Subject: Servo motor for washed-down food machines

Hello,

We sell servo drives and motors from a catalogue to builders of filling, slicing and packing machines. More of them now wash the whole machine each shift with hot high-pressure water, caustic foam and chlorinated cleaner. They need a hygienic servo motor that can stand in the open, with no cover round it. We expect to sell 1,200 a year.

It should give 5 N m at standstill, 14 N m at peak, and 1,400 W at 4,500 rpm. It runs from our 400 to 480 V drives, in air at 40 °C, on an aluminium plate about 300 mm square and 13 mm thick. The drive needs absolute position over 4,096 turns after a power cut, with a safety-rated signal, over its two-wire link. Power and data share one 3 m cable to an M23 connector. No holding brake is needed.

The mounting is the IEC FT115 face: four M8 threads on a 115 mm circle, at 45 degrees to the cable, and a 95 j6 spigot 3 mm high. The shaft end is 19 k6 by 40 mm, with a 6 x 6 x 25 key and an M6 centre hole. Belts pull sideways with up to 600 N at the middle of that end, and we want 20,000 hours of bearing life under it. End thrust reaches 250 N.

The motor must meet IP69K, and its outside must shed water and leave dirt nowhere to lodge. Some users feed in dry air at 0.1 bar, so please include an M5 port. Whatever wears where the shaft comes out must be renewable from the shaft end, without opening the motor.

Please stay within 280 mm long with the shaft, 150 mm across apart from the cable entry, and 15 kg. We are aiming at a works cost of about 1,200 euros.

Regards,
Product manager, drives and motors

---

The brief pulls two ways. A servo motor wants fins or a fan, and a washed machine wants a smooth closed shell. So I settle the heat path and the shell together, and then put the bearings, seals and encoder inside what is left.

**Torque inside a smooth shell**

1,400 W at 4,500 rpm is 1,400 / 471 = 3 N m, so the motor has three duties: 5 N m at standstill, 3 N m at speed and 14 N m in bursts. A 3:1 gearhead would let a smaller motor do this, but its rotor would have to turn at 13,500 rpm, and the gears add backlash and lubricant. I drive the shaft directly.

I choose a rotor with surface magnets inside a stator of 58 mm bore and 56 mm length. The shear on the bore at standstill is 5 / (2π x 0.029² x 0.056) = 17 kPa, reasonable without a fan, and 47 kPa at peak. Twelve slots and eight poles allow one short coil on each tooth. Cogging then repeats every 15 degrees, so I split the magnets into two rings set 7.5 degrees apart, which cancels its main part.

The shell is 120 mm outside and the stator 100 mm. Going to the permitted 150 mm would cool better, but scaling the section by (150/120)² takes a 13.3 kg motor to about 21 kg. The stator is shrunk into the shell and potted in heat-conducting epoxy, so its heat leaves through 10 mm of metal and the mounting plate. Stainless steel grows more than electrical steel, by about 0.04 mm on this diameter over 100 K. That leaves 0.05 mm of the 0.09 mm shrink fit, less the tolerances, which are still to be set.

Each coil has 186 turns of 0.45 mm wire, and each phase has four coils in parallel. I estimate 300 V at 4,500 rpm, which leaves a 400 V drive room to push current. Copper fills about 63% of each coil's section (29.6 of 47 mm²), so the turns must lie in neat layers.

The magnets are 3 mm thick, bonded, and bound with 0.5 mm of glass tape; 0.5 mm of running gap remains. At full speed each 10.3 g magnet pulls outward with 0.0103 x 0.0265 x 471² = 61 N, only 0.14 MPa on its bond. The tape is there for a bond that fails hot.

**One skin, few joints**

Chlorinated cleaner rules out paint over aluminium, which fails at the first chip. I use 316 stainless steel for all the motor's metal that is washed. A tube welded to a flange would leave a seam to grind and a heat-affected zone to corrode. Cutting the housing from bar means about 21.5 kg of steel (132 mm diameter, 196 mm long) for a part of roughly 6.6 kg. At 1,200 a year, and with the cost aim, a forged cup is the better blank. It is turned all over and polished, with flange, front wall and shell in one piece.

The rear cover screws in on one M114 x 1 thread. A ring of screws would be cheaper to cut, but each head would hold dirt. The cover stops metal to metal and leaves a 1.2 mm joint. A 1.5 mm silicone ring fills it flush, with an O-ring behind. At the front, an O-ring in a step round the flange stands 0.6 mm proud until the machine's plate squeezes it.

**The shaft and its loads**

The front bearing is a 6205, centred 19.5 mm behind the mounting face, and the rear one a 6204 at 139 mm. With 600 N at 20 mm in front of the face, the front bearing carries 600 x 159 / 119.5 = 798 N and the rear 198 N. With a 14 kN rating, the front bearing's life is (14,000 / 798)³ = 5,400 million turns, or 20,000 hours at a constant 4,500 rpm. That is just enough for the side pull alone.

The 19 mm extension sees 600 x 20 = 12,000 N mm at the face, or 18 MPa in bending, and 10 MPa in torsion at 14 N m. The inner end of the 21 mm seat behind it, 29 mm from the pull, reaches 19 MPa in bending. All are small for 316: even tripled for sharp corners, 19 MPa is 57, against a fatigue limit above 200.

The front bearing locates the shaft. A screwed retainer clamps its outer ring; a shoulder and a circlip hold the inner one. The rear bearing slides under a 90 N wave spring, so the shaft can grow. I put the rear bearing in a separate carrier, screwed and dowelled to the housing. In the cover it would depend on a thread for its alignment, and opening the cover would free the rotor.

The front bearing has C4 clearance, because the warm 316 shaft swells its inner ring.

**Where the shaft comes out**

Two PTFE lips run on a hard-chromed sleeve, not on the shaft. Worn lips or a worn track then cost a sleeve and a seal, both drawn from the front. A PTFE slinger, 52 mm across and flush with the spigot, keeps jets off the lips. It runs with 0.5 mm around it and 1 mm behind it, so water that gets in can drain.

**Encoder, cable and air**

I buy the encoder: 4,096 turns, a safety channel and the two-wire link. Its 1:10 taper centres itself in the shaft's end without backlash. A spring plate stops its body from turning and takes up small misalignment.

One hygienic M25 gland sits on a round pad milled in the shell. With the cable upward, a level flat beside it would hold a film of water, so the metal round the pad falls 5 degrees to both sides. In front of the gland and behind it, the metal rises to the shell at 45 degrees. Inside the gland a ring clamps the cable's braid to the metal. The phase cores pass through a saddle that holds them clear of the rotor, and plug into a ring-shaped board that joins the coils. Earth and data cores pass through a notch in the carrier. The M5 port is on its own small flat, at 45 degrees to the gland, closed by a plug with a sealing washer.

**Making and assembling**

Stator and rotor sheets are stamped, since the yearly numbers run past 100,000 of each. The coil insulators are moulded in PPS. Shaft, cover, carrier and rings are turned, and the shaft's seats are ground. For the carrier, the retainer and the balance rings, which stay in the sealed space, I use easier-cutting 303.

The wound stator goes into the warm housing and is potted round a mandrel. The front bearing and its retainer then pass through the stator's bore. The cable is fed in and the phases plugged. The rotor, with the carrier already on it, runs in from the rear between two centres, so that the magnets cannot pull it onto the teeth. Carrier screws, circlip, earth and encoder follow, then the cover. Sleeve, seal and slinger then go on from the front. Service follows the same split: wear parts from the front, encoder from the rear. A failed winding means a new housing and stator, the price of potting.

**Check against the brief**

- Torque, speed and power on a 400 to 480 V drive: to be tested. The magnetic sizing supports them.
- Heat at 40 °C: to be tested, and the tightest point. I estimate the encoder at 112 °C at full speed, against its limit of 115 °C, and the skin near 109 °C, so the rear cover must be laser-marked with a burn warning, then passivated against rust; the model has neither yet. A warning is not enough: the manual must have machine builders mount the motor out of reach, or behind the machine's own guards, and have cleaners keep their hands off until it has cooled. Within reach it therefore cannot stand in the open, as the brief wants. That stays open: the losses must fall, or the buyer must say whether a guarded place will do. The data pair beside the encoder, listed at 105 °C, needs a higher rating.
- Position, safety-rated signal, single cable: met by the bought encoder (4,096 turns, SIL 2) and cable. The two-wire link's protocol has to be matched to the buyer's drive.
- FT115 face and shaft end: met to the stated sizes. The slinger's hub covers the first 7 mm of the shaft end, so 33 mm is left for a pulley. If the buyer's pulleys need more, the hub must be shortened; I have to ask.
- 600 N for 20,000 hours: missed. Side pull alone just reaches it by calculation, with nothing left for the rotor's own weight; it is missed if 250 N of outward thrust acts all the time as well. The spring adds its 90 N, so the equivalent load is then 0.56 x 798 + 1.8 x 340 = 1,059 N, and life falls to about 8,600 hours. The front bearing needs 14 x 1,059 / 798 = 18.6 kN: a double-row 3205 has about 20 and still passes the stator's bore, but it is 5.6 mm wider, and its second row adds heat when the encoder has only 3 °C to spare, so its life and its heat have to be worked out. Grease life is to be tested.
- 250 N thrust: met, 340 N with the spring against the 6205's static 7.8 kN, but above the spring's 90 N the shaft can shift by the bearing's end play, about 0.2 mm.
- IP69K: to be tested. The M23 connector is only IP67, so the 3 m cable must bring it out of the jet.
- Caustic and chlorinated cleaner: not shown. Hot caustic attacks FKM, so the O-rings at the flange and in the slinger must become EPDM. Chlorides can crack stressed 316 above about 60 °C, so the shell's steel and stress have to be worked out.
- Shedding water and dirt: missed, and still to be tested. The shell has no exposed screw heads except the port's plug, and it falls away beside the gland. But the gap round the slinger and the keyway can hold soil. The slinger's gap must widen until a jet rinses it, as far as tests of the lips allow. The keyway comes with the key: would a plain shaft end suit the buyer?
- Dry-air port: met, M5. How well the shaft's lips hold 0.1 bar is to be tested.
- Wear parts renewable from the shaft end: met, as all draw off over its 19 mm.
- Length: met, 252 of 280 mm. Width: met, 134 of 150 mm over the free flange O-ring and the port's plug. Mass: met, 13.3 kg with the 80 mm of cable drawn, about 14.2 of 15 kg with 3 m.
- Works cost: not costed. The forged blank, the stamped sheets, one rotor sheet for both magnet rings and the 303 inner parts serve it.

**Hot shell, overworked bearing, trapped soil**

While the shell stays hot, every motor must ship with the manual's rules on reach and cooling. The model that follows still has the hot shell, the 105 °C data pair, the 6205, the FKM rings at flange and slinger, and the narrow gap, and all five hold up its release.

design.py (build123d, millimetres) builds the pieces and their assembly, and ends with product, the parts list, where each made piece names the folder of its shop programs. Its other words: bodies: what moves as one, the first standing still; joins: how the copies of a body hold; joints: a tree, each at 0 in the pose drawn; cables: drawn only; order: each copy with the way it comes from, and how far; show: about six seconds of the product at work; stands: false if it is held, hung or bolted down; mounted: what a wall, door or bench holds; in_place: wound, tied or threaded where it sits; yearly: how many are made in a year; spec: the ratings, loads, sizes and flows of such a product; drives: what moves each axis; tools: tool points with their payload; tolerances: datums, sizes and fits that matter, by piece. Part 1 of 2:

FILE: design.py
"""Hygienic stainless servo motor: FT115 face flange, two magnet stacks, keyed shaft, absolute encoder, no brake."""

import math
from functools import cache

from build123d import *


# Pieces on the motor's axis are drawn along z, with z = 0 on the mounting face and +y toward the cable.
# Gland and connector are drawn along their own z, with z = 0 on the motor's axis.

# ---- Mounting face: IEC 60072 face flange FT115
BOLT_CIRCLE, BOLT_D, BOLT_PITCH, BOLT_ANGLE = 115, 8, 1.25, 45
BOLT_DEPTH = 10  # of the thread
PILOT_D, PILOT_H = 95, 3
PILOT_LIMITS = (-0.009, 0.013)  # j6
FLANGE_D, RIM_END, BLEND_END = 132, -10, -18
FLANGE_CORD, RING_SEAT_D, RING_SEAT_H = 2.6, 128, 2
AXIS_HEIGHT = RING_SEAT_D / 2 + FLANGE_CORD

# ---- Shell
BODY_D, HOUSING_END, REAR_END = 120, -193, -212
JOINT_GAP, COVER_EDGE = 1.2, 2
COVER_DOME = 1  # sheds drops
GLAND_STATION, GLAND_FLAT, GLAND_FLAT_L, FLAT_ROOT = -141.5, 56, 43, 3
GLAND_PAD, GLAND_FALL = 0.3, 5  # the gland's pad stands proud of the metal round it, which falls by this angle to both sides
PURGE_ANGLE, PURGE_FLAT, PURGE_FLAT_L = 45, 59.4, 16
COVER_THREAD, COVER_PITCH, COVER_THREAD_L = 114, 1, 8
COVER_BORE, COVER_FLOOR = 107, -206
MOUTH_D, COVER_STOP = 116, -186.5  # the smooth bore that takes the cover's seals, and its floor
COVER_RING, COVER_CORD, COVER_GROOVE_D = 112, 2, 112.9  # the O-ring behind the cover seal, squeezed by 22%
COVER_GROOVE_W, COVER_LAND = 2.8, 1
COVER_SEAL_D, COVER_SEAL_T = 119.3, 1.5  # free; squeezed by a fifth, it swells flush with the shell
COVER_SEAL_BORE, COVER_SEAL_BEAD = 112.5, 2.3

# ---- Shaft end: IEC 60072, 19 k6 x 40, DIN 6885 key, DIN 332-D M6 centre hole
SHAFT_D, SHAFT_L = 19, 40
SHAFT_LIMITS = (0.002, 0.015)  # k6
KEY_W, KEY_L, KEY_DEPTH, KEY_FROM = 6, 25, 3.5, 10
KEYWAY_W = KEY_W - 0.02  # P9
END_THREAD, END_PITCH, END_SINK = 6, 1, 9.6
END_DEPTH, END_DRILL, END_NECK_D, END_NECK_L, CENTRE_ANGLE = 16, 21, 6.4, 5, 60
SLINGER_D, SLINGER_HUB, SLINGER_GAP = 52, 7, 0.5
RECESS_FLOOR = -1  # level with the shaft seal's face
SLINGER_CORD, SLINGER_GROOVE_D, SLINGER_GROOVE = 1.5, 21.4, (1, 3)  # its O-ring, squeezed by a fifth

# ---- Fits, on the diameter
PRESS, RING_PRESS = 0.035, 0.06  # the wear sleeve, H6/p6, and the balance rings, H8/s6, at their tightest
BEARING_PRESS, SEAL_PRESS = 0.01, 0.09
SHRINK = 0.09  # the hot shell outgrows the stator by 0.04
SPIGOT_PLAY, BOND_PLAY, PEG_PLAY, PIN_PRESS = 0.1, 0.1, 0.2, 0.06
LEAD_IN, EDGE = 0.5, 0.3  # chamfers

# ---- Front seal and located bearing
SEAL_BORE, SEAL_D, SEAL_W, SEAL_FLOOR = 25, 40, 7, -8
SLEEVE_BORE, SLEEVE_END = 21, -9
SLEEVE_D = SEAL_BORE - 0.06  # under its hard chrome
PULLER_D, PULLER_W = 22.8, 1.5  # the sleeve's neck, where a puller's claws grip
THROAT_D, THROAT_END, FRONT_SHOULDER_D = 36, -10, 44
FRONT_BEARING = dict(bore=25, outside=52, width=15, ring=33.6)  # 6205-2Z C4, since the warm 316 shaft swells its inner ring
FRONT_SEAT = -12
FRONT_BACK = FRONT_SEAT - FRONT_BEARING["width"]
RETAINER_D, RETAINER_PITCH, RETAINER_BORE = 56, 1, 44  # passes through the stator's bore
WRENCH_CIRCLE, WRENCH_HOLE, WRENCH_DEPTH = 49.5, 3, 3  # for a pin wrench
SHAFT_CLIP = dict(groove=23.9, slot=1.3, thick=1.2, lug=4.4, back=3, hole=2, gap=4.2)  # DIN 471 25 x 1.2
FLOOR = -34  # inner face of the front wall

# ---- Stator: 12 slots, one coil on each tooth
SLOTS, STATOR_D, STATOR_BORE = 12, 100, 58
SHEET, SHEETS, STACK_FRONT = 0.35, 160, -47
STACK = SHEET * SHEETS
STACK_BACK, STACK_MID = STACK_FRONT - STACK, STACK_FRONT - STACK / 2
TOOTH_W, SHOE, YOKE, SLOT_MOUTH, SLOT_CORNER = 9, 30.5, 43, 3.5, 0.6  # shoe and yoke faces from the axis
STACK_STOP_D, LEAD_ROOM_D = STATOR_D - 3, STATOR_D + 0.5
ANCHOR_D, ANCHOR = STATOR_D + 3, (STACK_BACK - 9, STACK_BACK - 5)  # a groove that the resin fills, so that the stator cannot back out
LINER_T, LINER_LIP = 0.25, 2.3
CAP_T, CAP_D, CROWN, CHEEK_T, CHEEK_DRAFT = 2, 96, 1.5, 1.4, 0.5  # end insulators; the wire bends round the crown's radius
INNER_CHEEK, OUTER_CHEEK = (8, 7.5), (15, 10)  # width, height above the stack
PEG_D, PEG_L, PEG_R, PEGS = 1.8, 2.5, 46.6, 4  # place the insulators on the stack, and the board on its posts
POST_D, POST_H, POST_PEG_L, POST_ANGLES = 3.2, 13, 4, (15, 135, 225, 285)  # uneven: the board fits one way only
TERMINAL, TOWER_W = (45.8, 3), 3.2  # a coil's two pins stand behind its tooth, each side of its middle
TERMINAL_D, TERMINAL_L, TERMINAL_IN, TERMINAL_HOLE = 1, 10, 4, 1.3
WIRE_D, TURNS, COIL_PLAY, COIL_GAP = 0.45, 186, 0.35, 1.8  # the gap is the winding needle's lane
COIL_PHASES = "UWV" * (SLOTS // 3)  # anticlockwise, seen on the shaft's end: U, V, W then turn it clockwise (IEC 60034-8), as the encoder counts up
BOARD_D, BOARD_BORE, BOARD_T = 98, 60, 1.6
BOARD_FACE = STACK_BACK - POST_H
POTTING_END = BOARD_FACE - 5
HEADER_ANGLE, HEADER_R, HEADER_PITCH, HEADER_PIN, HEADER_HOLE = -15, 39, 7.62, 1.2, 1.5
HEADER_SIZE, HEADER_WALL, PLUG_H, PLUG_BARREL = (8, 22, 12), 1, 6, 5
SADDLE_ANGLE, SADDLE_R, SADDLE_HOLE = 45, 41, 3  # holds the phase cores clear of rotor and carrier
SADDLE_POST, SADDLE_WINDOW, SADDLE_WALL, SADDLE_GATE = (4.5, 25.5), (4, 11), 1.2, 2  # width, height
PROBE_ANGLE, PROBE_R, PROBE_D, PROBE_L, PROBE_TIP = 105, 44, 3.4, 20, STACK_BACK - 6.5  # winding thermistor in its sleeves

# ---- Rotor: 8 poles, two stacks half a cogging pitch apart
POLES, MAGNET_STACKS, SKEW = 8, 2, 7.5
AIR_GAP, BAND_T, BAND_LAP, MAGNET_T, MAGNET_ARC, GLUE = 0.5, 0.5, 2, 3, 36, 0.03
ROTOR_SHEET = 0.5
ROTOR_LAYERS = round(STACK / ROTOR_SHEET)
MAGNET_D = STATOR_BORE - 2 * (AIR_GAP + BAND_T)
MAGNET_L = STACK / MAGNET_STACKS - 0.2  # the balance rings bear on the iron, not on the magnets
CORE_D = MAGNET_D - 2 * MAGNET_T
CORE_BORE, RIB_W, RIB_H = 33, 3.5, 1
CORE_KEY_W, CORE_KEY_DEPTH, TAB_H = 5, 2.5, 2
BALANCE_BORE, BALANCE_T = 31, 5
NECK_D, NECK_START = 27, STACK_BACK - BALANCE_T - 1

# ---- Floating bearing, carrier and encoder
REAR_BEARING = dict(bore=20, outside=47, width=14, ring=28.6)  # 6204-2Z C3
REAR_SEAT = -132
REAR_BACK = REAR_SEAT - REAR_BEARING["width"]
WAVE = dict(outside=47, bore=39.4, thick=0.6, high=2.2, gap=6)  # 3.9 high when free
STUB_D, SHAFT_BACK, CENTRE_D = 16, -166, 10.5
TAPER_D, TAPER, TAPER_L, TAPER_DEPTH = 9.25, 1 / 10, 10, 11  # the encoders' standard taper shaft, 9.25 at 1:10
TAPER_SCREW, TAPER_PITCH, TAPER_SCREW_L, TAPER_TAP = 5, 0.8, 40, 10
CARRIER_FACE, CARRIER_D, CARRIER_T, SPIGOT_L = -168, 112.5, 7, 10
HUB_D, HUB_END, CARRIER_THROAT, DISH_D = 57, -130, 38, 88
CARRIER_CIRCLE, CARRIER_SCREW, CARRIER_PITCH, CARRIER_SCREW_L, CARRIER_HOLE = 106.4, 3, 0.5, 12, 3.4
CARRIER_TAP = 6
DOWEL_D, DOWEL_L, DOWEL_IN, DOWEL_DRILL, DOWEL_HOLE = 3, 10, 5, 6.5, 3.1
NOTCH_W, NOTCH_FLOOR, NOTCH_CORNER, LEAD_R = 24, 31.5, 6, 37  # the leads' way past the carrier, open to its rim
EARTH_ANGLE, EARTH_R, EARTH_SCREW, EARTH_PITCH, EARTH_SCREW_L = 245, 35, 4, 0.7, 8
LUG = dict(palm=8, hole=4.3, thick=1.6, reach=14, tube=4.2, bore=2.6, barrel=7)  # tube terminal 2.5 mm2, M4
WASHER_D, WASHER_T = 9, 0.8  # captive on the earth screw
ENCODER_D, ENCODER_FRONT, ENCODER_H, ENCODER_SHAFT, ENCODER_SCREW_SEAT = 50, 2, 27, 12, 19  # heights above the carrier
TETHER_T, TETHER_SPAN, TETHER_FRAME, TETHER_TOP = 0.3, 60, 8, 18  # the encoder's spring plate
EAR_SPAN, EAR_W, EAR_HOLE = 70, 12, 3.4
EAR_SCREW, EAR_PITCH, EAR_SCREW_L, EAR_TAP = 3, 0.5, 6, 7
SOCKET_R, SOCKET_X, SOCKET_DEPTH, SIGNAL_PLUG_H = 17, 6, 4, 6
DATA_PLUG, SENSOR_PLUG = (8, 4), (5.5, 3.5)

# ---- Gland
GLAND_D, GLAND_RIM, GLAND_JOINT, NUT_D = 38.5, 60.5, 63, 36
NUT_SKIRT, NUT_WAIST, NUT_WAIST_D, NUT_TOP, NUT_MOUTH = 66.5, 72, 32.5, 79, 20
NUT_FLATS, NUT_FLAT_FOOT, NUT_FLAT_ROOT, NUT_FLAT_ANGLES = 30, 69.5, 3, range(30, 360, 60)
PORT_THREAD, NUT_THREAD, GLAND_PITCH = 25, 27, 1.5  # EN 60423 M25 x 1.5 into the shell
GLAND_FOOT, GLAND_TOP, GLAND_SEAT, GLAND_BORE, GLAND_HEX = 49, 71, 60, 22, 14
FOOT_RING, SKIRT_RING = (31.5, 2), (31, 1.5)  # bore and cord of the O-rings under the gland's foot and under the nut's skirt
SHIELD_D, SHIELD_BORE, SHIELD_T = 21.8, 14.5, 3.5
GROMMET_CONE = (74, 77)

# ---- Purge plug
PURGE_THREAD, PURGE_PITCH, PURGE_L, PURGE_STOP_D = 5, 0.8, 9, 7
PURGE_COLLAR, PURGE_GAP, PURGE_RIM, PURGE_HEX, PURGE_HEX_FOOT, PURGE_H = 12, 1.3, 2.5, 8, 4.4, 8.4
PURGE_WASHER_D, PURGE_WASHER_T = 11.2, 1.6  # free; squeezed, it swells flush with the collar

# ---- Cable and M23 quick-lock connector
CABLE_D = 14
BRAID_D, BRAID_T, CABLE_BORE, CABLE_END = 21, 0.5, 10.4, 140  # the braid as it is spread in the gland
CORE_WIRE, DATA_WIRE, SENSOR_WIRE, CORE_LAY = 2.8, 1.6, 1, 3.4
CONNECTOR_D, CONNECTOR_FOOT, SLEEVE_FOOT, SLEEVE_TOP, CONNECTOR_TOP = 27, 125.5, 144, 181.5, 197
CONNECTOR_SLEEVE_D, CONNECTOR_FLATS, BACK_FLAT_H = 26.5, 25, 5
NOSE = [(23, 185), (22, 192), (21.5, CONNECTOR_TOP)]  # diameter, top of each step
INSERT_D, INSERT_BORE, INSERT_KEYS = 20.4, 18, (52, 120, 232)
INSERT_FLOOR, INSERT_FOOT, SHELL_FOOT, PIN_FOOT = 184, 168, 134, 164
POWER_PIN, DATA_PIN, PIN_TIP, PIN_CIRCLE = 2.5, 1.8, 195.5, 5
POWER_PIN_ANGLES, DATA_PIN_X = (90, 30, -30, -90), (0, -3.6)


# ---------------------------------------------------------------- Outlines
def R(size):
    """A rounded corner."""
    return ("R", size)


def C(size):
    """A chamfered corner."""
    return ("C", size)


def polar(radius, angle):
    return (radius * math.cos(math.radians(angle)), radius * math.sin(math.radians(angle)))


def turned(point, angle):
    point = Vector(point).rotate(Axis.Z, angle)
    return (point.X, point.Y)


def outline(corners, plane=Plane.XY):
    """A face through corners (x, y), (x, y, R(..)) or (x, y, C(..))."""
    with BuildSketch(plane) as sketch:
        Polygon(*[c[:2] for c in corners], align=None)
        for x, y, (kind, size) in [c for c in corners if len(c) == 3]:
            corner = sketch.vertices().sort_by_distance((x, y, 0))[0]
            (fillet if kind == "R" else chamfer)(corner, size)
    return sketch.sketch


def half_section(corners):
    """The half section of a round piece, through corners (diameter, z)."""
    return outline([(d / 2, *rest) for d, *rest in corners], Plane.XZ)


def drill_depth(depth, pitch):
    """A blind hole is drilled three pitches deeper than its thread."""
    return depth + math.ceil(3 * pitch * 2) / 2


def point_h(d):
    return d / 2 * math.tan(math.radians(20))


def centre_h(d):
    """How deep a centre's cone goes until it is d narrower."""
    return d / 2 / math.tan(math.radians(CENTRE_ANGLE / 2))


def tap_drill(d, pitch):
    return round(d - pitch + 0.01, 1)


@cache
def tapped_hole(d, pitch, depth):
    """The room of a blind tapped hole, from z = 0 down, with its countersink and the drill's point."""
    core, deep, mouth = tap_drill(d, pitch), drill_depth(depth, pitch), d + 0.4
    with BuildPart() as hole:
        revolve(half_section([(0, 0), (mouth, 0), (d, (d - mouth) / 2), (d, -depth), (core, -depth), (core, -deep), (0, -deep - point_h(core))]), Axis.Z)
    return hole.part


def ring(outside, bore, z0, z1):
    with BuildPart() as piece:
        with BuildSketch(Plane.XY.offset(z0)):
            Circle(outside / 2)
            Circle(bore / 2, mode=Mode.SUBTRACT)
        extrude(amount=z1 - z0)
    return piece.part


# ---------------------------------------------------------------- Shell
RECESS_D = SLINGER_D + 2 * SLINGER_GAP
COVER_CORE = COVER_THREAD - 1.1 * COVER_PITCH
COVER_THREAD_END = COVER_STOP + COVER_THREAD_L
RELIEF_W = 2.5  # at the end of each turned thread
SEAT_END = FRONT_BACK + 1  # the bearing stands proud of its seat, so that the retainer clamps it
RETAINER_THREAD_END = SEAT_END - RELIEF_W

HOUSING_FRONT = [(RECESS_D, PILOT_H, C(0.2)), (PILOT_D, PILOT_H, R(1)), (PILOT_D, 0, R(0.5)), (RING_SEAT_D, 0, R(0.3)), (RING_SEAT_D, -RING_SEAT_H, R(0.5)),
                 (FLANGE_D, -RING_SEAT_H, R(0.5)), (FLANGE_D, RIM_END, R(4)), (BODY_D, BLEND_END, R(10))]
HOUSING_MOUTH = [(RECESS_D, RECESS_FLOOR, R(0.4)), (SEAL_D, RECESS_FLOOR, C(EDGE)), (SEAL_D, SEAL_FLOOR), (THROAT_D, SEAL_FLOOR)]
COVER_SEAT = [(MOUTH_D, HOUSING_END, C(LEAD_IN)), (MOUTH_D, COVER_STOP)]
HOUSING_BORE = [(COVER_CORE, CARRIER_FACE), (LEAD_ROOM_D, CARRIER_FACE, C(EDGE)), (LEAD_ROOM_D, STACK_BACK - 3), (STATOR_D, STACK_BACK - 2),
                (STATOR_D, STACK_FRONT), (STACK_STOP_D, STACK_FRONT), (STACK_STOP_D, FLOOR, R(1))]
BEARING_SEAT = [(FRONT_BEARING["outside"], SEAT_END, C(LEAD_IN)), (FRONT_BEARING["outside"], FRONT_SEAT), (FRONT_SHOULDER_D, FRONT_SEAT)]
THROAT = [(FRONT_SHOULDER_D, THROAT_END, R(1)), (THROAT_D, THROAT_END)]
GLAND_PLANE = Plane((0, GLAND_FLAT, GLAND_STATION), x_dir=(0, 0, 1), z_dir=(0, 1, 0))
PURGE_WAY = (*polar(1, 90 + PURGE_ANGLE), 0)
PURGE_PLANE = Plane((*polar(PURGE_FLAT, 90 + PURGE_ANGLE), GLAND_STATION), x_dir=(0, 0, 1), z_dir=PURGE_WAY)
DOWEL_AT = (0, -CARRIER_CIRCLE / 2)


def dowel_hole():
    reamed, drilled = DOWEL_D - BEARING_PRESS, DOWEL_D - 0.2
    with BuildPart() as hole:
        revolve(half_section([(0, 0), (reamed, 0), (reamed, DOWEL_IN), (drilled, DOWEL_IN), (drilled, DOWEL_DRILL), (0, DOWEL_DRILL + point_h(drilled))]), Axis.Z)
    return hole.part


def inside_thread(d, start, end):
    """The corners of a turned thread and of the relief behind it."""
    return [(d, start), (d, end), (d + 0.4, end), (d + 0.4, end + RELIEF_W)]


def make_housing():
    """Flange, front wall and shell are one forging, turned all over, so that the outside has no joint."""
    with BuildPart() as housing:
        rear = [*COVER_SEAT, *inside_thread(COVER_THREAD, COVER_STOP, COVER_THREAD_END), (COVER_CORE, COVER_THREAD_END + RELIEF_W)]
        front = [*inside_thread(RETAINER_D, FLOOR, RETAINER_THREAD_END), *BEARING_SEAT, *THROAT]
        revolve(half_section([*HOUSING_FRONT, (BODY_D, HOUSING_END), *rear, *HOUSING_BORE, *front, *HOUSING_MOUTH[::-1]]), Axis.Z)
        add(ring(ANCHOR_D, STATOR_D, *ANCHOR), mode=Mode.SUBTRACT)
        with PolarLocations(BOLT_CIRCLE / 2, 4, BOLT_ANGLE):
            add(tapped_hole(BOLT_D, BOLT_PITCH, BOLT_DEPTH), mode=Mode.SUBTRACT)
        # The shoulder that takes the carrier
        with Locations(Location((0, 0, CARRIER_FACE), (180, 0, 0))):
            with PolarLocations(CARRIER_CIRCLE / 2, 4, BOLT_ANGLE):
                add(tapped_hole(CARRIER_SCREW, CARRIER_PITCH, CARRIER_TAP), mode=Mode.SUBTRACT)
        with Locations((*DOWEL_AT, CARRIER_FACE)):
            add(dowel_hole(), mode=Mode.SUBTRACT)
        # The falls that drain round the gland, then its pad and its port
        floor, half, rise = GLAND_FLAT - GLAND_PAD, GLAND_FLAT_L / 2, 10
        flat = outline([(floor, GLAND_STATION - half, R(FLAT_ROOT)), (floor + rise, GLAND_STATION - half - rise), (floor + rise, GLAND_STATION + half + rise), (floor, GLAND_STATION + half, R(FLAT_ROOT))], Plane.YZ)
        for way in (-GLAND_FALL, 180 + GLAND_FALL):
            extrude(flat, amount=BODY_D / 2, dir=(*polar(1, way), 0), mode=Mode.SUBTRACT)
        with Locations(GLAND_PLANE):
            Cylinder(GLAND_D / 2, 3, align=(Align.CENTER, Align.CENTER, Align.MAX))
            Hole(PORT_THREAD / 2, depth=15)
        # The purge port
        with BuildSketch(PURGE_PLANE):
            Rectangle(PURGE_FLAT_L, BODY_D / 2)
        extrude(amount=2, mode=Mode.SUBTRACT)
        with Locations(PURGE_PLANE):
            Hole(PURGE_THREAD / 2, depth=15)
    return housing.part


COVER_SHOULDER = HOUSING_END - JOINT_GAP
COVER_MOUTH = COVER_THREAD_END - 0.5
COVER_BACK = [(0, REAR_END), (BODY_D / 3, REAR_END, R(300)), (BODY_D, REAR_END + COVER_DOME, R(COVER_EDGE))]
COVER_LAND_D = MOUTH_D - SPIGOT_PLAY
COVER_SPIGOT = [(COVER_THREAD, COVER_MOUTH, C(0.7)), (COVER_THREAD, COVER_STOP), (COVER_LAND_D, COVER_STOP, C(EDGE)), (COVER_LAND_D, COVER_SHOULDER), (BODY_D, COVER_SHOULDER)]
COVER_INSIDE = [(COVER_BORE, COVER_MOUTH, C(LEAD_IN)), (COVER_BORE, COVER_FLOOR, R(2)), (0, COVER_FLOOR)]
COVER_RELIEF_D, COVER_RELIEF = COVER_THREAD - 1.6 * COVER_PITCH, (COVER_STOP, COVER_STOP + 2 * COVER_PITCH)
COVER_GROOVES = [(z, z + COVER_GROOVE_W) for z in (COVER_SHOULDER, COVER_SHOULDER + COVER_GROOVE_W + COVER_LAND)]  # for the seal's bead, then for the O-ring


def make_rear_cover():
    """A strap wrench screws it in, with its seals greased and a locking paste that also stops galling, until its step meets the floor of the housing's mouth."""
    with BuildPart() as cover:
        revolve(half_section([*COVER_BACK, *COVER_SPIGOT[::-1], *COVER_INSIDE]), Axis.Z)
        add(ring(BODY_D, COVER_RELIEF_D, *COVER_RELIEF), mode=Mode.SUBTRACT)
        for groove in COVER_GROOVES:
            add(ring(BODY_D, COVER_GROOVE_D, *groove), mode=Mode.SUBTRACT)
    return cover.part


def make_cover_seal():
    """As moulded; z = 0 lies on the cover's shoulder. Its bead is stretched into the cover's groove and shut in by the housing's mouth, so that turning cannot drag it out."""
    with BuildPart() as seal:
        bead = [(COVER_LAND_D, COVER_SEAL_T), (COVER_LAND_D, COVER_SEAL_BEAD, R(0.5)), (COVER_SEAL_BORE, COVER_SEAL_BEAD, R(0.5))]
        revolve(half_section([(COVER_SEAL_BORE, 0), (COVER_SEAL_D, 0), (COVER_SEAL_D, COVER_SEAL_T), *bead]), Axis.Z)
    return seal.part


def make_o_ring(bore, cord):
    with BuildPart() as o_ring:
        Torus((bore + cord) / 2, cord / 2)
    return o_ring.part


PURGE_CORNERS = 9  # over the hexagon's rounded corners
PURGE_HEAD = [(0, PURGE_H), (PURGE_CORNERS, PURGE_H, R(0.6)), (PURGE_CORNERS, PURGE_HEX_FOOT - 0.4, R(0.5)), (PURGE_COLLAR, PURGE_RIM, R(0.5)), (PURGE_COLLAR, PURGE_GAP)]
PURGE_SHANK = [(0, -PURGE_L), (PURGE_THREAD, -PURGE_L, C(0.6)), (PURGE_THREAD, 0), (PURGE_STOP_D, 0), (PURGE_STOP_D, PURGE_GAP)]
PURGE_RELIEF_D, PURGE_RELIEF_W = 3.9, 1.5


def make_purge_plug():
    """z = 0 is the shoulder that stops on the housing's flat."""
    with BuildPart() as plug:
        revolve(half_section([*PURGE_HEAD, *PURGE_SHANK[::-1]]), Axis.Z)
        add(ring(PURGE_COLLAR, PURGE_RELIEF_D, -PURGE_RELIEF_W, 0), mode=Mode.SUBTRACT)
        with BuildSketch(Plane.XY.offset(PURGE_HEX_FOOT)):
            Circle(PURGE_COLLAR)
            RegularPolygon(PURGE_HEX / 2, 6, major_radius=False, mode=Mode.SUBTRACT)
        extrude(amount=PURGE_H, mode=Mode.SUBTRACT)
    return plug.part


def make_purge_washer():
    return ring(PURGE_WASHER_D, PURGE_STOP_D, -PURGE_WASHER_T / 2, PURGE_WASHER_T / 2)


# ---------------------------------------------------------------- Shaft and rotor
# The shaft's steps, all but neck and stub ground: diameter, front end, rear end
SHAFT_SEATS = {
    "extension": (SHAFT_D + BEARING_PRESS, SHAFT_L, 0),
    "sleeve": (SLEEVE_BORE + PRESS, 0, SLEEVE_END),
    "front bearing": (FRONT_BEARING["bore"] + BEARING_PRESS, SLEEVE_END, FRONT_BACK),
    "front ring": (BALANCE_BORE + RING_PRESS, FRONT_BACK, STACK_FRONT),
    "core": (CORE_BORE - BOND_PLAY, STACK_FRONT, STACK_BACK + LEAD_IN),
    "rear ring": (BALANCE_BORE + RING_PRESS, STACK_BACK, NECK_START),
    "neck": (NECK_D, NECK_START, REAR_SEAT),
    "rear bearing": (REAR_BEARING["bore"] + BEARING_PRESS, REAR_SEAT, REAR_BACK + 0.5),
    "stub": (STUB_D, REAR_BACK + 0.5, SHAFT_BACK),
}
CORE_KEY_FROM, CORE_KEY_TO = STACK_FRONT + CORE_KEY_W / 2, NECK_START - CORE_KEY_W


def shaft_steps(names, end):
    """The corners of these seats, from the front end (1) or the rear end (-1) inward, each with its lead-in."""
    corners = []
    for name in names:
        d, start, stop = SHAFT_SEATS[name][0], *SHAFT_SEATS[name][1:][::end]
        corners += [(d, start, C(1 if name == "extension" else EDGE)), (d, stop)]
    return corners


SHAFT_FRONT = shaft_steps(["extension", "sleeve", "front bearing", "front ring"], 1)
SHAFT_REAR = [*shaft_steps(["stub", "rear bearing", "neck", "rear ring"], -1), *[(CORE_BORE - BOND_PLAY, z) for z in SHAFT_SEATS["core"][:0:-1]]]
TAPER_FLOOR = SHAFT_BACK + TAPER_DEPTH
TAPER_BORE = [(TAPER_D, SHAFT_BACK), (TAPER_D - TAPER * TAPER_DEPTH, TAPER_FLOOR)]


def make_shaft():
    """Each end has a 60 degree seat for the centres that carry it while it is ground, balanced and run into the stator."""
    with BuildPart() as shaft:
        core, drilled = tap_drill(END_THREAD, END_PITCH), SHAFT_L - END_DRILL
        end_hole = [(0, drilled - point_h(core)), (core, drilled), (core, SHAFT_L - END_DEPTH), (END_THREAD, SHAFT_L - END_DEPTH), (END_THREAD, SHAFT_L - END_NECK_L),
                    (END_NECK_D, SHAFT_L - END_NECK_L), (END_NECK_D, SHAFT_L - centre_h(END_SINK - END_NECK_D)), (END_SINK, SHAFT_L)]
        revolve(half_section([*end_hole, *SHAFT_FRONT, *SHAFT_REAR[::-1], *TAPER_BORE, (0, TAPER_FLOOR)]), Axis.Z)
        revolve(half_section([(0, SHAFT_BACK), (CENTRE_D, SHAFT_BACK), (0, SHAFT_BACK + centre_h(CENTRE_D))]), Axis.Z, mode=Mode.SUBTRACT)
        add(ring(BALANCE_BORE, SHAFT_CLIP["groove"], FRONT_SEAT, FRONT_SEAT + SHAFT_CLIP["slot"]), mode=Mode.SUBTRACT)
        with Locations(Location((0, 0, TAPER_FLOOR), (180, 0, 0))):
            add(tapped_hole(TAPER_SCREW, TAPER_PITCH, TAPER_TAP), mode=Mode.SUBTRACT)
        with BuildSketch(Plane((0, SHAFT_D / 2 - KEY_DEPTH, KEY_FROM + KEY_L / 2), x_dir=(0, 0, 1), z_dir=(0, 1, 0))):
            SlotOverall(KEY_L, KEYWAY_W)
        # The keyway for the laminations' tabs runs out to the rear
        with BuildSketch(Plane((0, CORE_BORE / 2 - CORE_KEY_DEPTH, (CORE_KEY_FROM + CORE_KEY_TO) / 2), x_dir=(0, 0, 1), z_dir=(0, 1, 0))):
            SlotOverall(CORE_KEY_FROM - CORE_KEY_TO, CORE_KEY_W)
        extrude(amount=KEY_W, mode=Mode.SUBTRACT)
    return shaft.part


def make_key():
    with BuildPart() as key:
        with BuildSketch():
            SlotOverall(KEY_L, KEY_W)
        extrude(amount=KEY_W)
        chamfer(key.edges().group_by(Axis.Z)[0] + key.edges().group_by(Axis.Z)[-1], 0.3)
    return key.part


SLINGER_BORE = SHAFT_D - 0.08
SLINGER_OUTSIDE = [(SLINGER_BORE, SLINGER_HUB), (SHAFT_D + 1.6, SLINGER_HUB), (SHAFT_D + 1.6, PILOT_H, R(3.5)), (SLINGER_D, PILOT_H, R(0.4)), (SLINGER_D, 0)]


def make_slinger():
    """Hot PTFE outgrows its fit on the shaft; the O-ring in its bore still holds it, and keeps water from the sleeve's seat."""
    with BuildPart() as slinger:
        revolve(half_section([*SLINGER_OUTSIDE, (SLINGER_BORE, 0, C(EDGE))]), Axis.Z)
        add(ring(SLINGER_GROOVE_D, SLINGER_BORE - 1, *SLINGER_GROOVE), mode=Mode.SUBTRACT)
    return slinger.part


def make_bush(outside, bore, length, edge=EDGE):
    """A plain ring from z = 0, with all four edges chamfered."""
    with BuildPart() as bush:
        with BuildSketch():
            Circle(outside / 2)
            Circle(bore / 2, mode=Mode.SUBTRACT)
        extrude(amount=length)
        chamfer(bush.edges().filter_by(GeomType.CIRCLE), edge)
    return bush.part


def make_wear_sleeve():
    """Of the shaft's own steel, so that heat leaves its fit as it is, and hard chromed under the lips. Its neck lies on the seal's dry side."""
    with BuildPart() as sleeve:
        outside = [(PULLER_D, 0), (PULLER_D, PULLER_W), (SLEEVE_D, PULLER_W), (SLEEVE_D, -SLEEVE_END, C(EDGE))]
        revolve(half_section([(SLEEVE_BORE, 0, C(EDGE)), *outside, (SLEEVE_BORE, -SLEEVE_END, C(EDGE))]), Axis.Z)
    return sleeve.part


def make_balance_ring():
    return make_bush(MAGNET_D, BALANCE_BORE, BALANCE_T)


POLE_ANGLE = 90 + SKEW / 2  # the second stack is the first one turned over about its tab
TAB_W = CORE_KEY_W - 2 * BOND_PLAY
MAGNET_PLACES = [(POLE_ANGLE - s * SKEW + k * 360 / POLES, STACK_FRONT - (s + 0.5) * STACK / MAGNET_STACKS) for s in range(MAGNET_STACKS) for k in range(POLES)]


def make_rotor_lamination():
    with BuildPart() as lamination:
        with BuildSketch() as blank:
            Circle(CORE_D / 2)
            with PolarLocations(CORE_D / 2, POLES, POLE_ANGLE + 180 / POLES):
                RectangleRounded(2 * RIB_H, RIB_W, 0.3)  # ribs that place the magnets
            Circle(CORE_BORE / 2, mode=Mode.SUBTRACT)
            with Locations((0, CORE_BORE / 2)):
                RectangleRounded(TAB_W, 2 * TAB_H, 0.3)
        extrude(amount=ROTOR_SHEET / 2, both=True)
    return lamination.part


def make_magnet():
    with BuildPart() as magnet:
        with BuildSketch(Plane.XZ.rotated((0, 0, -MAGNET_ARC / 2))):
            with Locations((CORE_D / 2 + GLUE, 0)):
                Rectangle(MAGNET_T - GLUE, MAGNET_L, align=(Align.MIN, Align.CENTER))
        revolve(axis=Axis.Z, revolution_arc=MAGNET_ARC)
    return magnet.part


def make_rotor_band():
    return ring(MAGNET_D + 2 * BAND_T, MAGNET_D, STACK_BACK - BAND_LAP, STACK_FRONT + BAND_LAP)


# ---------------------------------------------------------------- Stator
HALF_SLOT = 180 / SLOTS
LINER_L = STACK + 2 * CAP_T
COIL_SPAN = LINER_L + 2 * CROWN


def beside_tooth(along, across):
    """A point given along and across a tooth, as seen from the next slot's centre line, which is the x axis."""
    return turned((along, across), -HALF_SLOT)


def slot_edge(along, gap):
    """How far from the tooth's middle a line lies that keeps half the gap from the slot's centre line."""
    return along * math.tan(math.radians(HALF_SLOT)) - gap / 2 / math.cos(math.radians(HALF_SLOT))


def both_sides(corners):
    """Corners up to the x axis, followed by their mirror image."""
    return [*corners, *[(x, -y, *rest) for x, y, *rest in corners[-2::-1]]]


def slot_wall(inset):
    """Round the slot from one shoe to the other, inset from the iron."""
    corner = R(SLOT_CORNER - inset)
    return both_sides([beside_tooth(SHOE + inset, TOOTH_W / 2 + LINER_LIP), (*beside_tooth(SHOE + inset, TOOTH_W / 2 + inset), corner),
                       (*beside_tooth(YOKE - inset, TOOTH_W / 2 + inset), corner), ((YOKE - inset) / math.cos(math.radians(HALF_SLOT)), 0, corner)])


SHOE_TIP = beside_tooth(SHOE, slot_edge(SHOE, SLOT_MOUTH))
SLOT = both_sides([(STATOR_BORE / 2 - 2, SHOE_TIP[1]), SHOE_TIP, *slot_wall(0)[1:4]])


def slotted_ring(outside, bore):
    with BuildSketch() as sketch:
        Circle(outside / 2)
        Circle(bore / 2, mode=Mode.SUBTRACT)
        with PolarLocations(0, SLOTS, HALF_SLOT):
            add(outline(SLOT), mode=Mode.SUBTRACT)
    return sketch.sketch


STACK_HOLES = [polar(PEG_R, k * 360 / PEGS) for k in range(PEGS)]
POSTS = [polar(PEG_R, angle) for angle in POST_ANGLES]
# Each coil's start and finish, and the header's pins U, V and W
COIL_PADS = [[turned((TERMINAL[0], side * TERMINAL[1]), k * 360 / SLOTS) for side in (-1, 1)] for k in range(SLOTS)]
HEADER_PADS = [turned((HEADER_R, k * HEADER_PITCH), HEADER_ANGLE) for k in (1, 0, -1)]
PROBE_AT, SADDLE_AT = polar(PROBE_R, PROBE_ANGLE), polar(SADDLE_R, SADDLE_ANGLE)
PROBE_HOLE = PROBE_D + 0.2
BOARD_HOLES = [([PROBE_AT], PROBE_HOLE), ([SADDLE_AT], SADDLE_HOLE), (POSTS, PEG_D + PEG_PLAY)]


def make_stator_lamination():
    with BuildPart() as lamination:
        with BuildSketch():
            add(slotted_ring(STATOR_D + SHRINK, STATOR_BORE))
            with Locations(*STACK_HOLES):
                Circle((PEG_D + PEG_PLAY) / 2, mode=Mode.SUBTRACT)
        extrude(amount=SHEET)
    return lamination.part


def peg(length):
    """Stands on z = 0, and ends in a lead-in."""
    with BuildPart() as pin:
        revolve(half_section([(0, 0), (PEG_D, 0), (PEG_D - 0.06, length, C(LEAD_IN)), (0, length)]), Axis.Z)
    return pin.part


@cache
def make_end_insulator(outside=CAP_D):
    """Covers the teeth's ends with rounded crowns; its cheeks keep the end turns in, and its pegs enter the stack."""
    with BuildPart() as crown:
        with BuildSketch(Plane.YZ.offset(SHOE - CHEEK_T / 2)):
            with Locations((0, CAP_T + CROWN)):
                RectangleRounded(TOOTH_W, 2 * CROWN + 0.2, CROWN, align=(Align.CENTER, Align.MAX))
        extrude(amount=YOKE - SHOE + CHEEK_T)
    with BuildPart() as insulator:
        extrude(slotted_ring(outside, 2 * (SHOE - CHEEK_T)), amount=CAP_T)
        for middle, thick, (width, top) in ((SHOE - CHEEK_T / 2, CHEEK_T - 0.2, INNER_CHEEK), (YOKE + CHEEK_T / 2 + 0.1, CHEEK_T, OUTER_CHEEK)):
            with BuildSketch(Plane.XY.offset(CAP_T)):
                with PolarLocations(middle, SLOTS):
                    Rectangle(thick, width)
            extrude(amount=top - CAP_T, taper=CHEEK_DRAFT)
        with PolarLocations(0, SLOTS):
            add(crown.part)
        with Locations(*[Location((*at, 0), (180, 0, 0)) for at in STACK_HOLES]):
            add(peg(PEG_L))
    return insulator.part


@cache
def make_terminal_insulator():
    """The rear one: it also has a tower for each terminal pin, and posts whose pegs take the board before the pins reach it."""
    posts, top = [(-x, y) for x, y in POSTS], OUTER_CHEEK[1]  # it lies turned over
    with BuildPart() as insulator:
        add(make_end_insulator(BOARD_D))
        with BuildSketch(Plane.XY.offset(CAP_T)):
            with PolarLocations(TERMINAL[0], SLOTS):
                with GridLocations(0, 2 * TERMINAL[1], 1, 2):
                    Rectangle(TOWER_W, TOWER_W)
        extrude(amount=top - CAP_T, taper=CHEEK_DRAFT)
        with Locations(*[(*at, top) for at in sum(COIL_PADS, [])]):
            Hole((TERMINAL_D - PIN_PRESS) / 2, depth=TERMINAL_IN)
        with BuildSketch(Plane.XY.offset(CAP_T)):
            with Locations(*posts):
                Circle(POST_D / 2)
        extrude(amount=POST_H - CAP_T, taper=CHEEK_DRAFT)
        with Locations(*[(*at, POST_H) for at in posts]):
            add(peg(POST_PEG_L))
    return insulator.part


@cache
def make_terminal_pin():
    with BuildPart() as pin:
        Cylinder(TERMINAL_D / 2, TERMINAL_L, align=(Align.CENTER, Align.CENTER, Align.MAX))
        chamfer(pin.edges().filter_by(GeomType.CIRCLE), EDGE)
    return pin.part


@cache
def make_slot_liner():
    with BuildPart() as liner:
        extrude(outline([*slot_wall(0), *slot_wall(LINER_T)[::-1]]), amount=LINER_L / 2, both=True)
    return liner.part


@cache
def make_coil():
    """On the tooth along x; the wire's start and finish pass over the outer cheek, and are wrapped round their pins."""
    window, cheek = TOOTH_W + 2 * LINER_T, -STACK / 2 - OUTER_CHEEK[1]
    with BuildPart() as coil:
        for along in (SHOE + LINER_T + COIL_PLAY, YOKE - LINER_T - COIL_PLAY):
            build = slot_edge(along, COIL_GAP) - window / 2
            with BuildSketch(Plane.YZ.offset(along)):
                RectangleRounded(window + 2 * build, COIL_SPAN + 2 * build, build + CROWN)
        loft(ruled=True)
        with BuildSketch(Plane.YZ):
            RectangleRounded(window, COIL_SPAN, CROWN)
        extrude(amount=YOKE, mode=Mode.SUBTRACT)
        for x, y in COIL_PADS[0]:
            with BuildLine() as tail:
                FilletPolyline((YOKE - 2, y, cheek + 2), (YOKE - 2, y, cheek - 0.7), (x - TERMINAL_D / 2 - WIRE_D / 2, y, cheek - 0.7), radius=2 * WIRE_D)
            with BuildSketch(Plane((YOKE - 2, y, cheek + 2))):
                Circle(WIRE_D / 2)
            sweep(path=tail.wire())
            with Locations((x, y)):
                add(ring(TERMINAL_D + 2 * WIRE_D, TERMINAL_D, cheek - 4 * WIRE_D, cheek))
    return coil.part


@cache
def make_connection_board():
    with BuildPart() as board:
        with BuildSketch():
            Circle(BOARD_D / 2)
            Circle(BOARD_BORE / 2, mode=Mode.SUBTRACT)
            for holes, d in ((sum(COIL_PADS, []), TERMINAL_HOLE), (HEADER_PADS, HEADER_HOLE), *BOARD_HOLES):
                with Locations(*holes):
                    Circle(d / 2, mode=Mode.SUBTRACT)
        extrude(amount=BOARD_T)
    return board.part


def keyed_pocket(width, length):
    """The outline of a socket's mouth, with one corner cut off so that its plug goes in one way only."""
    x, y = width / 2, length / 2
    return outline([(x, y, C(1.2)), (-x, y), (-x, -y), (x, -y)])


def plug_nose(width, length):
    """A little larger than its socket's mouth: the friction lock."""
    return keyed_pocket(width + PLUG_GRIP, length + PLUG_GRIP)


HEADER_POCKET = (HEADER_SIZE[0] - 2 * HEADER_WALL, HEADER_SIZE[1] - 2 * HEADER_WALL)
HEADER_FLOOR, PLUG_GRIP = 4, 0.06


@cache
def make_phase_header():
    """Stands on z = 0, with its solder pins below."""
    with BuildPart() as header:
        Box(*HEADER_SIZE, align=(Align.CENTER, Align.CENTER, Align.MIN))
        extrude(Pos(0, 0, HEADER_FLOOR) * keyed_pocket(*HEADER_POCKET), amount=HEADER_SIZE[2], mode=Mode.SUBTRACT)
        with BuildSketch(Plane.XY.offset(-BOARD_T - 1)):
            with GridLocations(0, HEADER_PITCH, 1, 3):
                Circle(HEADER_PIN / 2)
        extrude(amount=HEADER_SIZE[2])
    return header.part


def make_phase_plug():
    with BuildPart() as plug:
        extrude(Pos(0, 0, HEADER_FLOOR) * plug_nose(*HEADER_POCKET), amount=HEADER_SIZE[2] - HEADER_FLOOR)
        with Locations((0, 0, HEADER_SIZE[2])):
            Box(*HEADER_SIZE[:2], PLUG_H, align=(Align.CENTER, Align.CENTER, Align.MIN))
        for z, d, depth in ((HEADER_FLOOR, HEADER_PIN, HEADER_SIZE[2] - HEADER_FLOOR), (HEADER_SIZE[2] + PLUG_H, CORE_WIRE + 0.2, -PLUG_BARREL)):
            with BuildSketch(Plane.XY.offset(z)):
                with GridLocations(0, HEADER_PITCH, 1, 3):
                    Circle(d / 2)
            extrude(amount=depth, mode=Mode.SUBTRACT)
    return plug.part


@cache
def make_wire_saddle():
    """Stands on z = 0, with its barbed foot through the board; the cores are pressed in through the gate in its top."""
    (post, high), (wide, deep), stem = SADDLE_POST, SADDLE_WINDOW, SADDLE_HOLE - PEG_PLAY
    with BuildPart() as saddle:
        foot = [(0, -BOARD_T - 2.5), (stem - 1, -BOARD_T - 2.5), (SADDLE_HOLE + 0.7, -BOARD_T), (stem, -BOARD_T), (stem, 0)]
        revolve(half_section([*foot, (post, 0), (post, high), (0, high)]), Axis.Z)
        with Locations((0, 0, -0.3)):
            Box(0.9, post, 2 * BOARD_T + 2, align=(Align.CENTER, Align.CENTER, Align.MAX), mode=Mode.SUBTRACT)
        with BuildSketch(Plane.XZ):
            with Locations((0, high + SADDLE_WALL + deep / 2)):
                RectangleRounded(wide + 2 * SADDLE_WALL, deep + 2 * SADDLE_WALL, 0.8)
                RectangleRounded(wide, deep, 0.8, mode=Mode.SUBTRACT)
                Rectangle(SADDLE_GATE, deep, align=(Align.CENTER, Align.MIN), mode=Mode.SUBTRACT)
        extrude(amount=post / 2 + 0.2, both=True)
    return saddle.part


@cache
def make_thermistor():
    """Two closed sleeves part it from the winding; they run on through the board and out of the resin."""
    with BuildPart() as probe:
        Cylinder(PROBE_D / 2, PROBE_L, align=(Align.CENTER, Align.CENTER, Align.MAX))
        fillet(probe.edges().sort_by(Axis.Z)[-1], 1)
    return probe.part


# Where the stator's pieces lie on the motor's axis
TURNED_OVER = Rot(0, 180, 0)
TEETH = [Pos(0, 0, STACK_MID) * Rot(0, 0, k * 360 / SLOTS) for k in range(SLOTS)]
LINERS = [tooth * Rot(0, 0, HALF_SLOT) for tooth in TEETH]
FRONT_CAP, REAR_CAP = Pos(0, 0, STACK_FRONT), Pos(0, 0, STACK_BACK) * TURNED_OVER
TERMINALS = [Pos(*at, STACK_BACK - OUTER_CHEEK[1] + TERMINAL_IN) for at in sum(COIL_PADS, [])]
BOARD = Pos(0, 0, BOARD_FACE - BOARD_T)
HEADER = Rot(0, 0, HEADER_ANGLE) * Pos(HEADER_R, 0, BOARD_FACE - BOARD_T) * TURNED_OVER
SADDLE = Rot(0, 0, SADDLE_ANGLE) * Pos(SADDLE_R, 0, BOARD_FACE - BOARD_T) * TURNED_OVER
PROBE = Pos(*PROBE_AT, PROBE_TIP)


def make_potting():
    """The resin, poured round a mandrel of the stator's bore, fills what the stator leaves of the shell."""
    with BuildPart() as potting:
        revolve(half_section([(STATOR_BORE, POTTING_END), (LEAD_ROOM_D, POTTING_END), *HOUSING_BORE[2:], (STATOR_BORE, FLOOR)]), Axis.Z)
        add(ring(ANCHOR_D, STATOR_D, *ANCHOR))
        extrude(Pos(0, 0, STACK_BACK) * slotted_ring(STATOR_D + SHRINK, STATOR_BORE), amount=STACK, mode=Mode.SUBTRACT)
        for places, piece in (([FRONT_CAP], make_end_insulator()), ([REAR_CAP], make_terminal_insulator()), (LINERS, make_slot_liner()), (TEETH, make_coil()), (TERMINALS, make_terminal_pin()),
                              ([HEADER], make_phase_header()), ([SADDLE], make_wire_saddle()), ([PROBE], make_thermistor())):
            with Locations(*places):
                add(piece, mode=Mode.SUBTRACT)
        add(ring(BOARD_D, BOARD_BORE, BOARD_FACE - BOARD_T, BOARD_FACE), mode=Mode.SUBTRACT)
    return potting.solids().sort_by(SortBy.VOLUME)[-1]


# ---------------------------------------------------------------- Bearings and seal
def ball_track(bore, outside, width, play):
    with BuildPart() as track:
        with Locations((0, 0, width / 2)):
            Torus((bore + outside) / 4, 0.145 * (outside - bore) + play)
    return track.part


def make_inner_ring(bore, outside, width, ring):
    with BuildPart() as inner:
        add(make_bush(ring, bore, width, 0.6))
        add(ball_track(bore, outside, width, 0.02), mode=Mode.SUBTRACT)
    return inner.part


def make_outer_ring(bore, outside, width, ring):
    """With the row of balls and the two shields."""
    with BuildPart() as outer:
        revolve(half_section([(ring + 0.6, 0), (outside, 0, C(0.6)), (outside, width, C(0.6)), (ring + 0.6, width)]), Axis.Z)
        add(ball_track(bore, outside, width, 0))
    return outer.part


RETAINER_L, RETAINER_EDGE = FRONT_BACK - FLOOR, 0.7
WRENCH_HOLES = [polar(WRENCH_CIRCLE / 2, 90 * k) for k in range(4)]


def make_bearing_retainer():
    """Screwed in on thread locker, it clamps the front bearing's outer ring against its shoulder; z = 0 is its back."""
    with BuildPart() as retainer:
        add(make_bush(RETAINER_D, RETAINER_BORE, RETAINER_L, RETAINER_EDGE))
        with BuildSketch():
            with Locations(*WRENCH_HOLES):
                Circle(WRENCH_HOLE / 2)
        extrude(amount=WRENCH_DEPTH, mode=Mode.SUBTRACT)
    return retainer.part


def make_shaft_circlip(groove, slot, thick, lug, back, hole, gap):
    inner, across = groove / 2, gap / 2 + hole
    with BuildPart() as clip:
        with BuildSketch() as flat:
            with Locations((0, 0.2 * back)):
                Circle(inner + 0.8 * back)
            with Locations((-across, -0.6 * inner), (across, -0.6 * inner)):
                Rectangle(2 * hole, inner + lug, align=(Align.CENTER, Align.MAX))
            Circle(inner + lug, mode=Mode.INTERSECT)
            Circle(inner, mode=Mode.SUBTRACT)
            Rectangle(gap, inner + 2 * lug, align=(Align.CENTER, Align.MAX), mode=Mode.SUBTRACT)
            fillet(flat.vertices(), 0.15 * back)
            down = math.sqrt((inner + lug - hole) ** 2 - across**2)
            with Locations((-across, -down), (across, -down)):
                Circle(hole / 2, mode=Mode.SUBTRACT)
        extrude(amount=thick)
    return clip.part


def make_wave_spring(outside, bore, thick, high, gap):
    """One open turn, which springs outward and clings in the carrier's bore."""
    wave, angles = (high - thick) / 2, [30 + gap / 2 + (360 - gap) * k / 36 for k in range(37)]
    rims = [Edge.make_spline([(*polar(d / 2, a), wave + wave * math.cos(math.radians(3 * a))) for a in angles]) for d in (bore, outside)]
    with BuildPart() as spring:
        extrude(Face.make_surface_from_curves(*rims), amount=thick, dir=(0, 0, 1))
    return spring.part


def make_shaft_seal():
    """Two PTFE lips with grease between them, stretched as they sit on the sleeve; z = 0 is its back. The face toward the wash water is closed, and drains past the slinger."""
    def lip(z):
        return [(SLEEVE_D + 1.6, z, R(0.8)), (SLEEVE_D + 1.6, z + 1.4), (SLEEVE_D, z + 1.4), (SLEEVE_D, z - 0.8, R(1.6)), (SEAL_D - 7, z - 0.8)]

    with BuildPart() as seal:
        case = [(SEAL_D - 7, 0), (SEAL_D + SEAL_PRESS, 0, C(LEAD_IN)), (SEAL_D + SEAL_PRESS, SEAL_W), (SEAL_D - 4, SEAL_W)]
        revolve(half_section([*case, *lip(SEAL_W - 1), (SEAL_D - 7, 2.4), *lip(2.4)]), Axis.Z)
    return seal.part


# ---------------------------------------------------------------- Carrier and encoder
CARRIER_BACK, WEB_FRONT = CARRIER_FACE - CARRIER_T, CARRIER_FACE + SPIGOT_L
SPRING_SEAT = REAR_BACK - WAVE["high"]
CARRIER_OUTSIDE = [(HUB_D, HUB_END, C(LEAD_IN)), (HUB_D, WEB_FRONT, R(2)), (LEAD_ROOM_D - SPIGOT_PLAY, WEB_FRONT, C(1)), (LEAD_ROOM_D - SPIGOT_PLAY, CARRIER_FACE), (CARRIER_D, CARRIER_FACE, C(LEAD_IN))]
CARRIER_BORE = [(REAR_BEARING["outside"] + 0.02, HUB_END, C(1)), (REAR_BEARING["outside"] + 0.02, SPRING_SEAT), (CARRIER_THROAT, SPRING_SEAT)]

CARRIER_DISH = [(DISH_D, CARRIER_BACK, C(LEAD_IN)), (DISH_D, CARRIER_FACE, R(1)), (CARRIER_THROAT, CARRIER_FACE, C(LEAD_IN))]
EARTH_AT = polar(EARTH_R, EARTH_ANGLE)
EARS_AT = [(side * EAR_SPAN / 2, 0) for side in (-1, 1)]


def make_bearing_carrier():
    with BuildPart() as carrier:
        revolve(half_section([*CARRIER_OUTSIDE, (CARRIER_D, CARRIER_BACK, C(LEAD_IN)), *CARRIER_DISH, *CARRIER_BORE[::-1]]), Axis.Z)
        with BuildSketch(Plane.XY.offset(CARRIER_BACK)):
            with PolarLocations(CARRIER_CIRCLE / 2, 4, BOLT_ANGLE):
                Circle(CARRIER_HOLE / 2)
            with Locations(DOWEL_AT):
                Circle(DOWEL_HOLE / 2)
            with Locations(EARTH_AT):
                Circle(EARTH_SCREW / 2)
            with Locations((0, NOTCH_FLOOR)):
                RectangleRounded(NOTCH_W, CARRIER_D / 2, NOTCH_CORNER, align=(Align.CENTER, Align.MIN))
        extrude(amount=CARRIER_T + SPIGOT_L, mode=Mode.SUBTRACT)
        with Locations(*[Pos(*at, CARRIER_FACE) * TURNED_OVER for at in EARS_AT]):
            add(tapped_hole(EAR_SCREW, EAR_PITCH, EAR_TAP), mode=Mode.SUBTRACT)
    return carrier.part


ENCODER = Pos(0, 0, CARRIER_FACE) * TURNED_OVER
SOCKETS = [Pos(side * SOCKET_X, SOCKET_R, ENCODER_H - SOCKET_DEPTH) for side in (-1, 1)]  # data, then temperature


def make_encoder_body():
    """z = 0 is the carrier's face. It rides on its own shaft, and only its spring plate keeps it from turning; the two sockets lie in its back."""
    with BuildPart() as body:
        bore = ENCODER_SHAFT + 0.1
        revolve(half_section([(bore, ENCODER_FRONT), (ENCODER_D, ENCODER_FRONT, C(LEAD_IN)), (ENCODER_D, ENCODER_H, R(2)), (bore, ENCODER_H)]), Axis.Z)
        with BuildSketch(Plane.XY.offset(TETHER_TOP)):
            Rectangle(EAR_W, TETHER_SPAN - 2 * TETHER_T)
            Circle(ENCODER_D / 2 - 1, mode=Mode.SUBTRACT)
        extrude(amount=-3)
        for place, size in zip(SOCKETS, (DATA_PLUG, SENSOR_PLUG)):
            extrude(place * keyed_pocket(*size), amount=SOCKET_DEPTH, mode=Mode.SUBTRACT)
    return body.part


def make_encoder_tether():
    """Stiff in torsion only: two legs on the carrier give along x, two on the encoder along y, and the frame between them gives 0.5 each way along the axis."""
    inner = TETHER_SPAN - 2 * TETHER_T
    with BuildPart() as tether:
        with BuildSketch(Plane.XY.offset(TETHER_FRAME)):
            RectangleRounded(TETHER_SPAN, TETHER_SPAN, TETHER_SPAN / 2 - EAR_W / 2 - 2)
            Circle(ENCODER_D / 2 + 1, mode=Mode.SUBTRACT)
        extrude(amount=TETHER_T)
        for turn, foot, top in ((0, 0, TETHER_FRAME), (90, TETHER_FRAME, TETHER_TOP)):
            with BuildSketch(Plane.XY.offset(foot)):
                Rectangle(TETHER_SPAN, EAR_W, rotation=turn)
                Rectangle(inner, EAR_W, rotation=turn, mode=Mode.SUBTRACT)
            extrude(amount=top - foot)
        with BuildSketch():
            RectangleRounded(EAR_SPAN + 8, EAR_W, 3)
            Rectangle(inner, EAR_W, mode=Mode.SUBTRACT)
            with Locations(*EARS_AT):
                Circle(EAR_HOLE / 2, mode=Mode.SUBTRACT)
        extrude(amount=TETHER_T)
    return tether.part


def make_encoder_shaft():
    """Its taper finds the middle of the shaft's end from any angle, and the screw through it draws it tight."""
    mouth, bore = CARRIER_FACE - SHAFT_BACK, TAPER_SCREW + 0.3
    with BuildPart() as shaft:
        taper = [(TAPER_D - TAPER * TAPER_L, mouth - TAPER_L, C(LEAD_IN)), (TAPER_D, mouth), (TAPER_D, 0)]
        revolve(half_section([(bore, mouth - TAPER_L), *taper, (ENCODER_SHAFT, 0), (ENCODER_SHAFT, ENCODER_SCREW_SEAT), (bore, ENCODER_SCREW_SEAT)]), Axis.Z)
    return shaft.part


def make_signal_plug(size, wire):
    with BuildPart() as plug:
        extrude(plug_nose(*size), amount=SIGNAL_PLUG_H)
        with BuildSketch(Plane.XY.offset(SIGNAL_PLUG_H)):
            with GridLocations(wire + 0.4, 0, 2, 1):
                Circle(wire / 2 + 0.1)
        extrude(amount=-2, mode=Mode.SUBTRACT)
    return plug.part


def make_earth_terminal(palm, hole, thick, reach, tube, bore, barrel):
    with BuildPart() as lug:
        with BuildSketch():
            Circle(palm / 2)
            Rectangle(palm / 2 + 0.5, palm, align=(Align.MIN, Align.CENTER))
            Circle(hole / 2, mode=Mode.SUBTRACT)
        extrude(amount=thick)
        for x, width, high, corner in ((palm / 2 + 0.5, palm, thick, 0.2 * thick), (reach - barrel, tube, tube, 0.49 * tube)):
            with BuildSketch(Plane.YZ.offset(x)):
                RectangleRounded(width, high, corner, align=(Align.CENTER, Align.MIN))
        loft()
        with BuildSketch(Plane.YZ.offset(reach - barrel)):
            with Locations((0, tube / 2)):
                Circle(tube / 2)
                Circle(bore / 2, mode=Mode.SUBTRACT)
        extrude(amount=barrel)
    return lug.part


CAP_SCREWS = {3: (5.5, 2.5), 4: (7, 3), 5: (8.5, 4)}  # ISO 4762: head diameter, key


def make_cap_screw(d, length):
    head, key = CAP_SCREWS[d]
    with BuildPart() as screw:
        revolve(half_section([(0, -length), (d, -length, C(0.12 * d)), (d, 0), (head, 0), (head, d, C(0.1 * d)), (0, d)]), Axis.Z)
        with BuildSketch(Plane.XY.offset(d)):
            RegularPolygon(key / 2, 6, major_radius=False)
        extrude(amount=-0.55 * d, mode=Mode.SUBTRACT)
    return screw.part


def make_earth_screw():
    with BuildPart() as screw:
        add(make_cap_screw(EARTH_SCREW, EARTH_SCREW_L))
        Cylinder(WASHER_D / 2, WASHER_T, align=(Align.CENTER, Align.CENTER, Align.MAX))
    return screw.part


def make_dowel():
    with BuildPart() as dowel:
        Cylinder(DOWEL_D / 2, DOWEL_L, align=(Align.CENTER, Align.CENTER, Align.MIN))
        chamfer(dowel.edges().filter_by(GeomType.CIRCLE), 0.3)
    return dowel.part


# ---------------------------------------------------------------- Gland
FACE_GROOVE = 0.78  # of the cord
GLAND_LOWER = [(PORT_THREAD, GLAND_FOOT, C(1)), (PORT_THREAD, GLAND_FLAT), (GLAND_D, GLAND_FLAT, R(0.3))]
GLAND_UPPER = [(NUT_THREAD, GLAND_TOP, C(1)), (NUT_THREAD, GLAND_JOINT), (NUT_D, GLAND_JOINT), (GLAND_D, GLAND_RIM, R(1.5))]
GLAND_INSIDE = [(GLAND_BORE, GLAND_TOP, C(0.3)), (GLAND_BORE, GLAND_SEAT), (GLAND_HEX, GLAND_SEAT)]


def face_groove(bore, cord, face, way):
    """Takes an O-ring, which a flat face squeezes by 22%."""
    return ring(bore + 2.7 * cord, bore, *sorted((face, face + way * FACE_GROOVE * cord)))
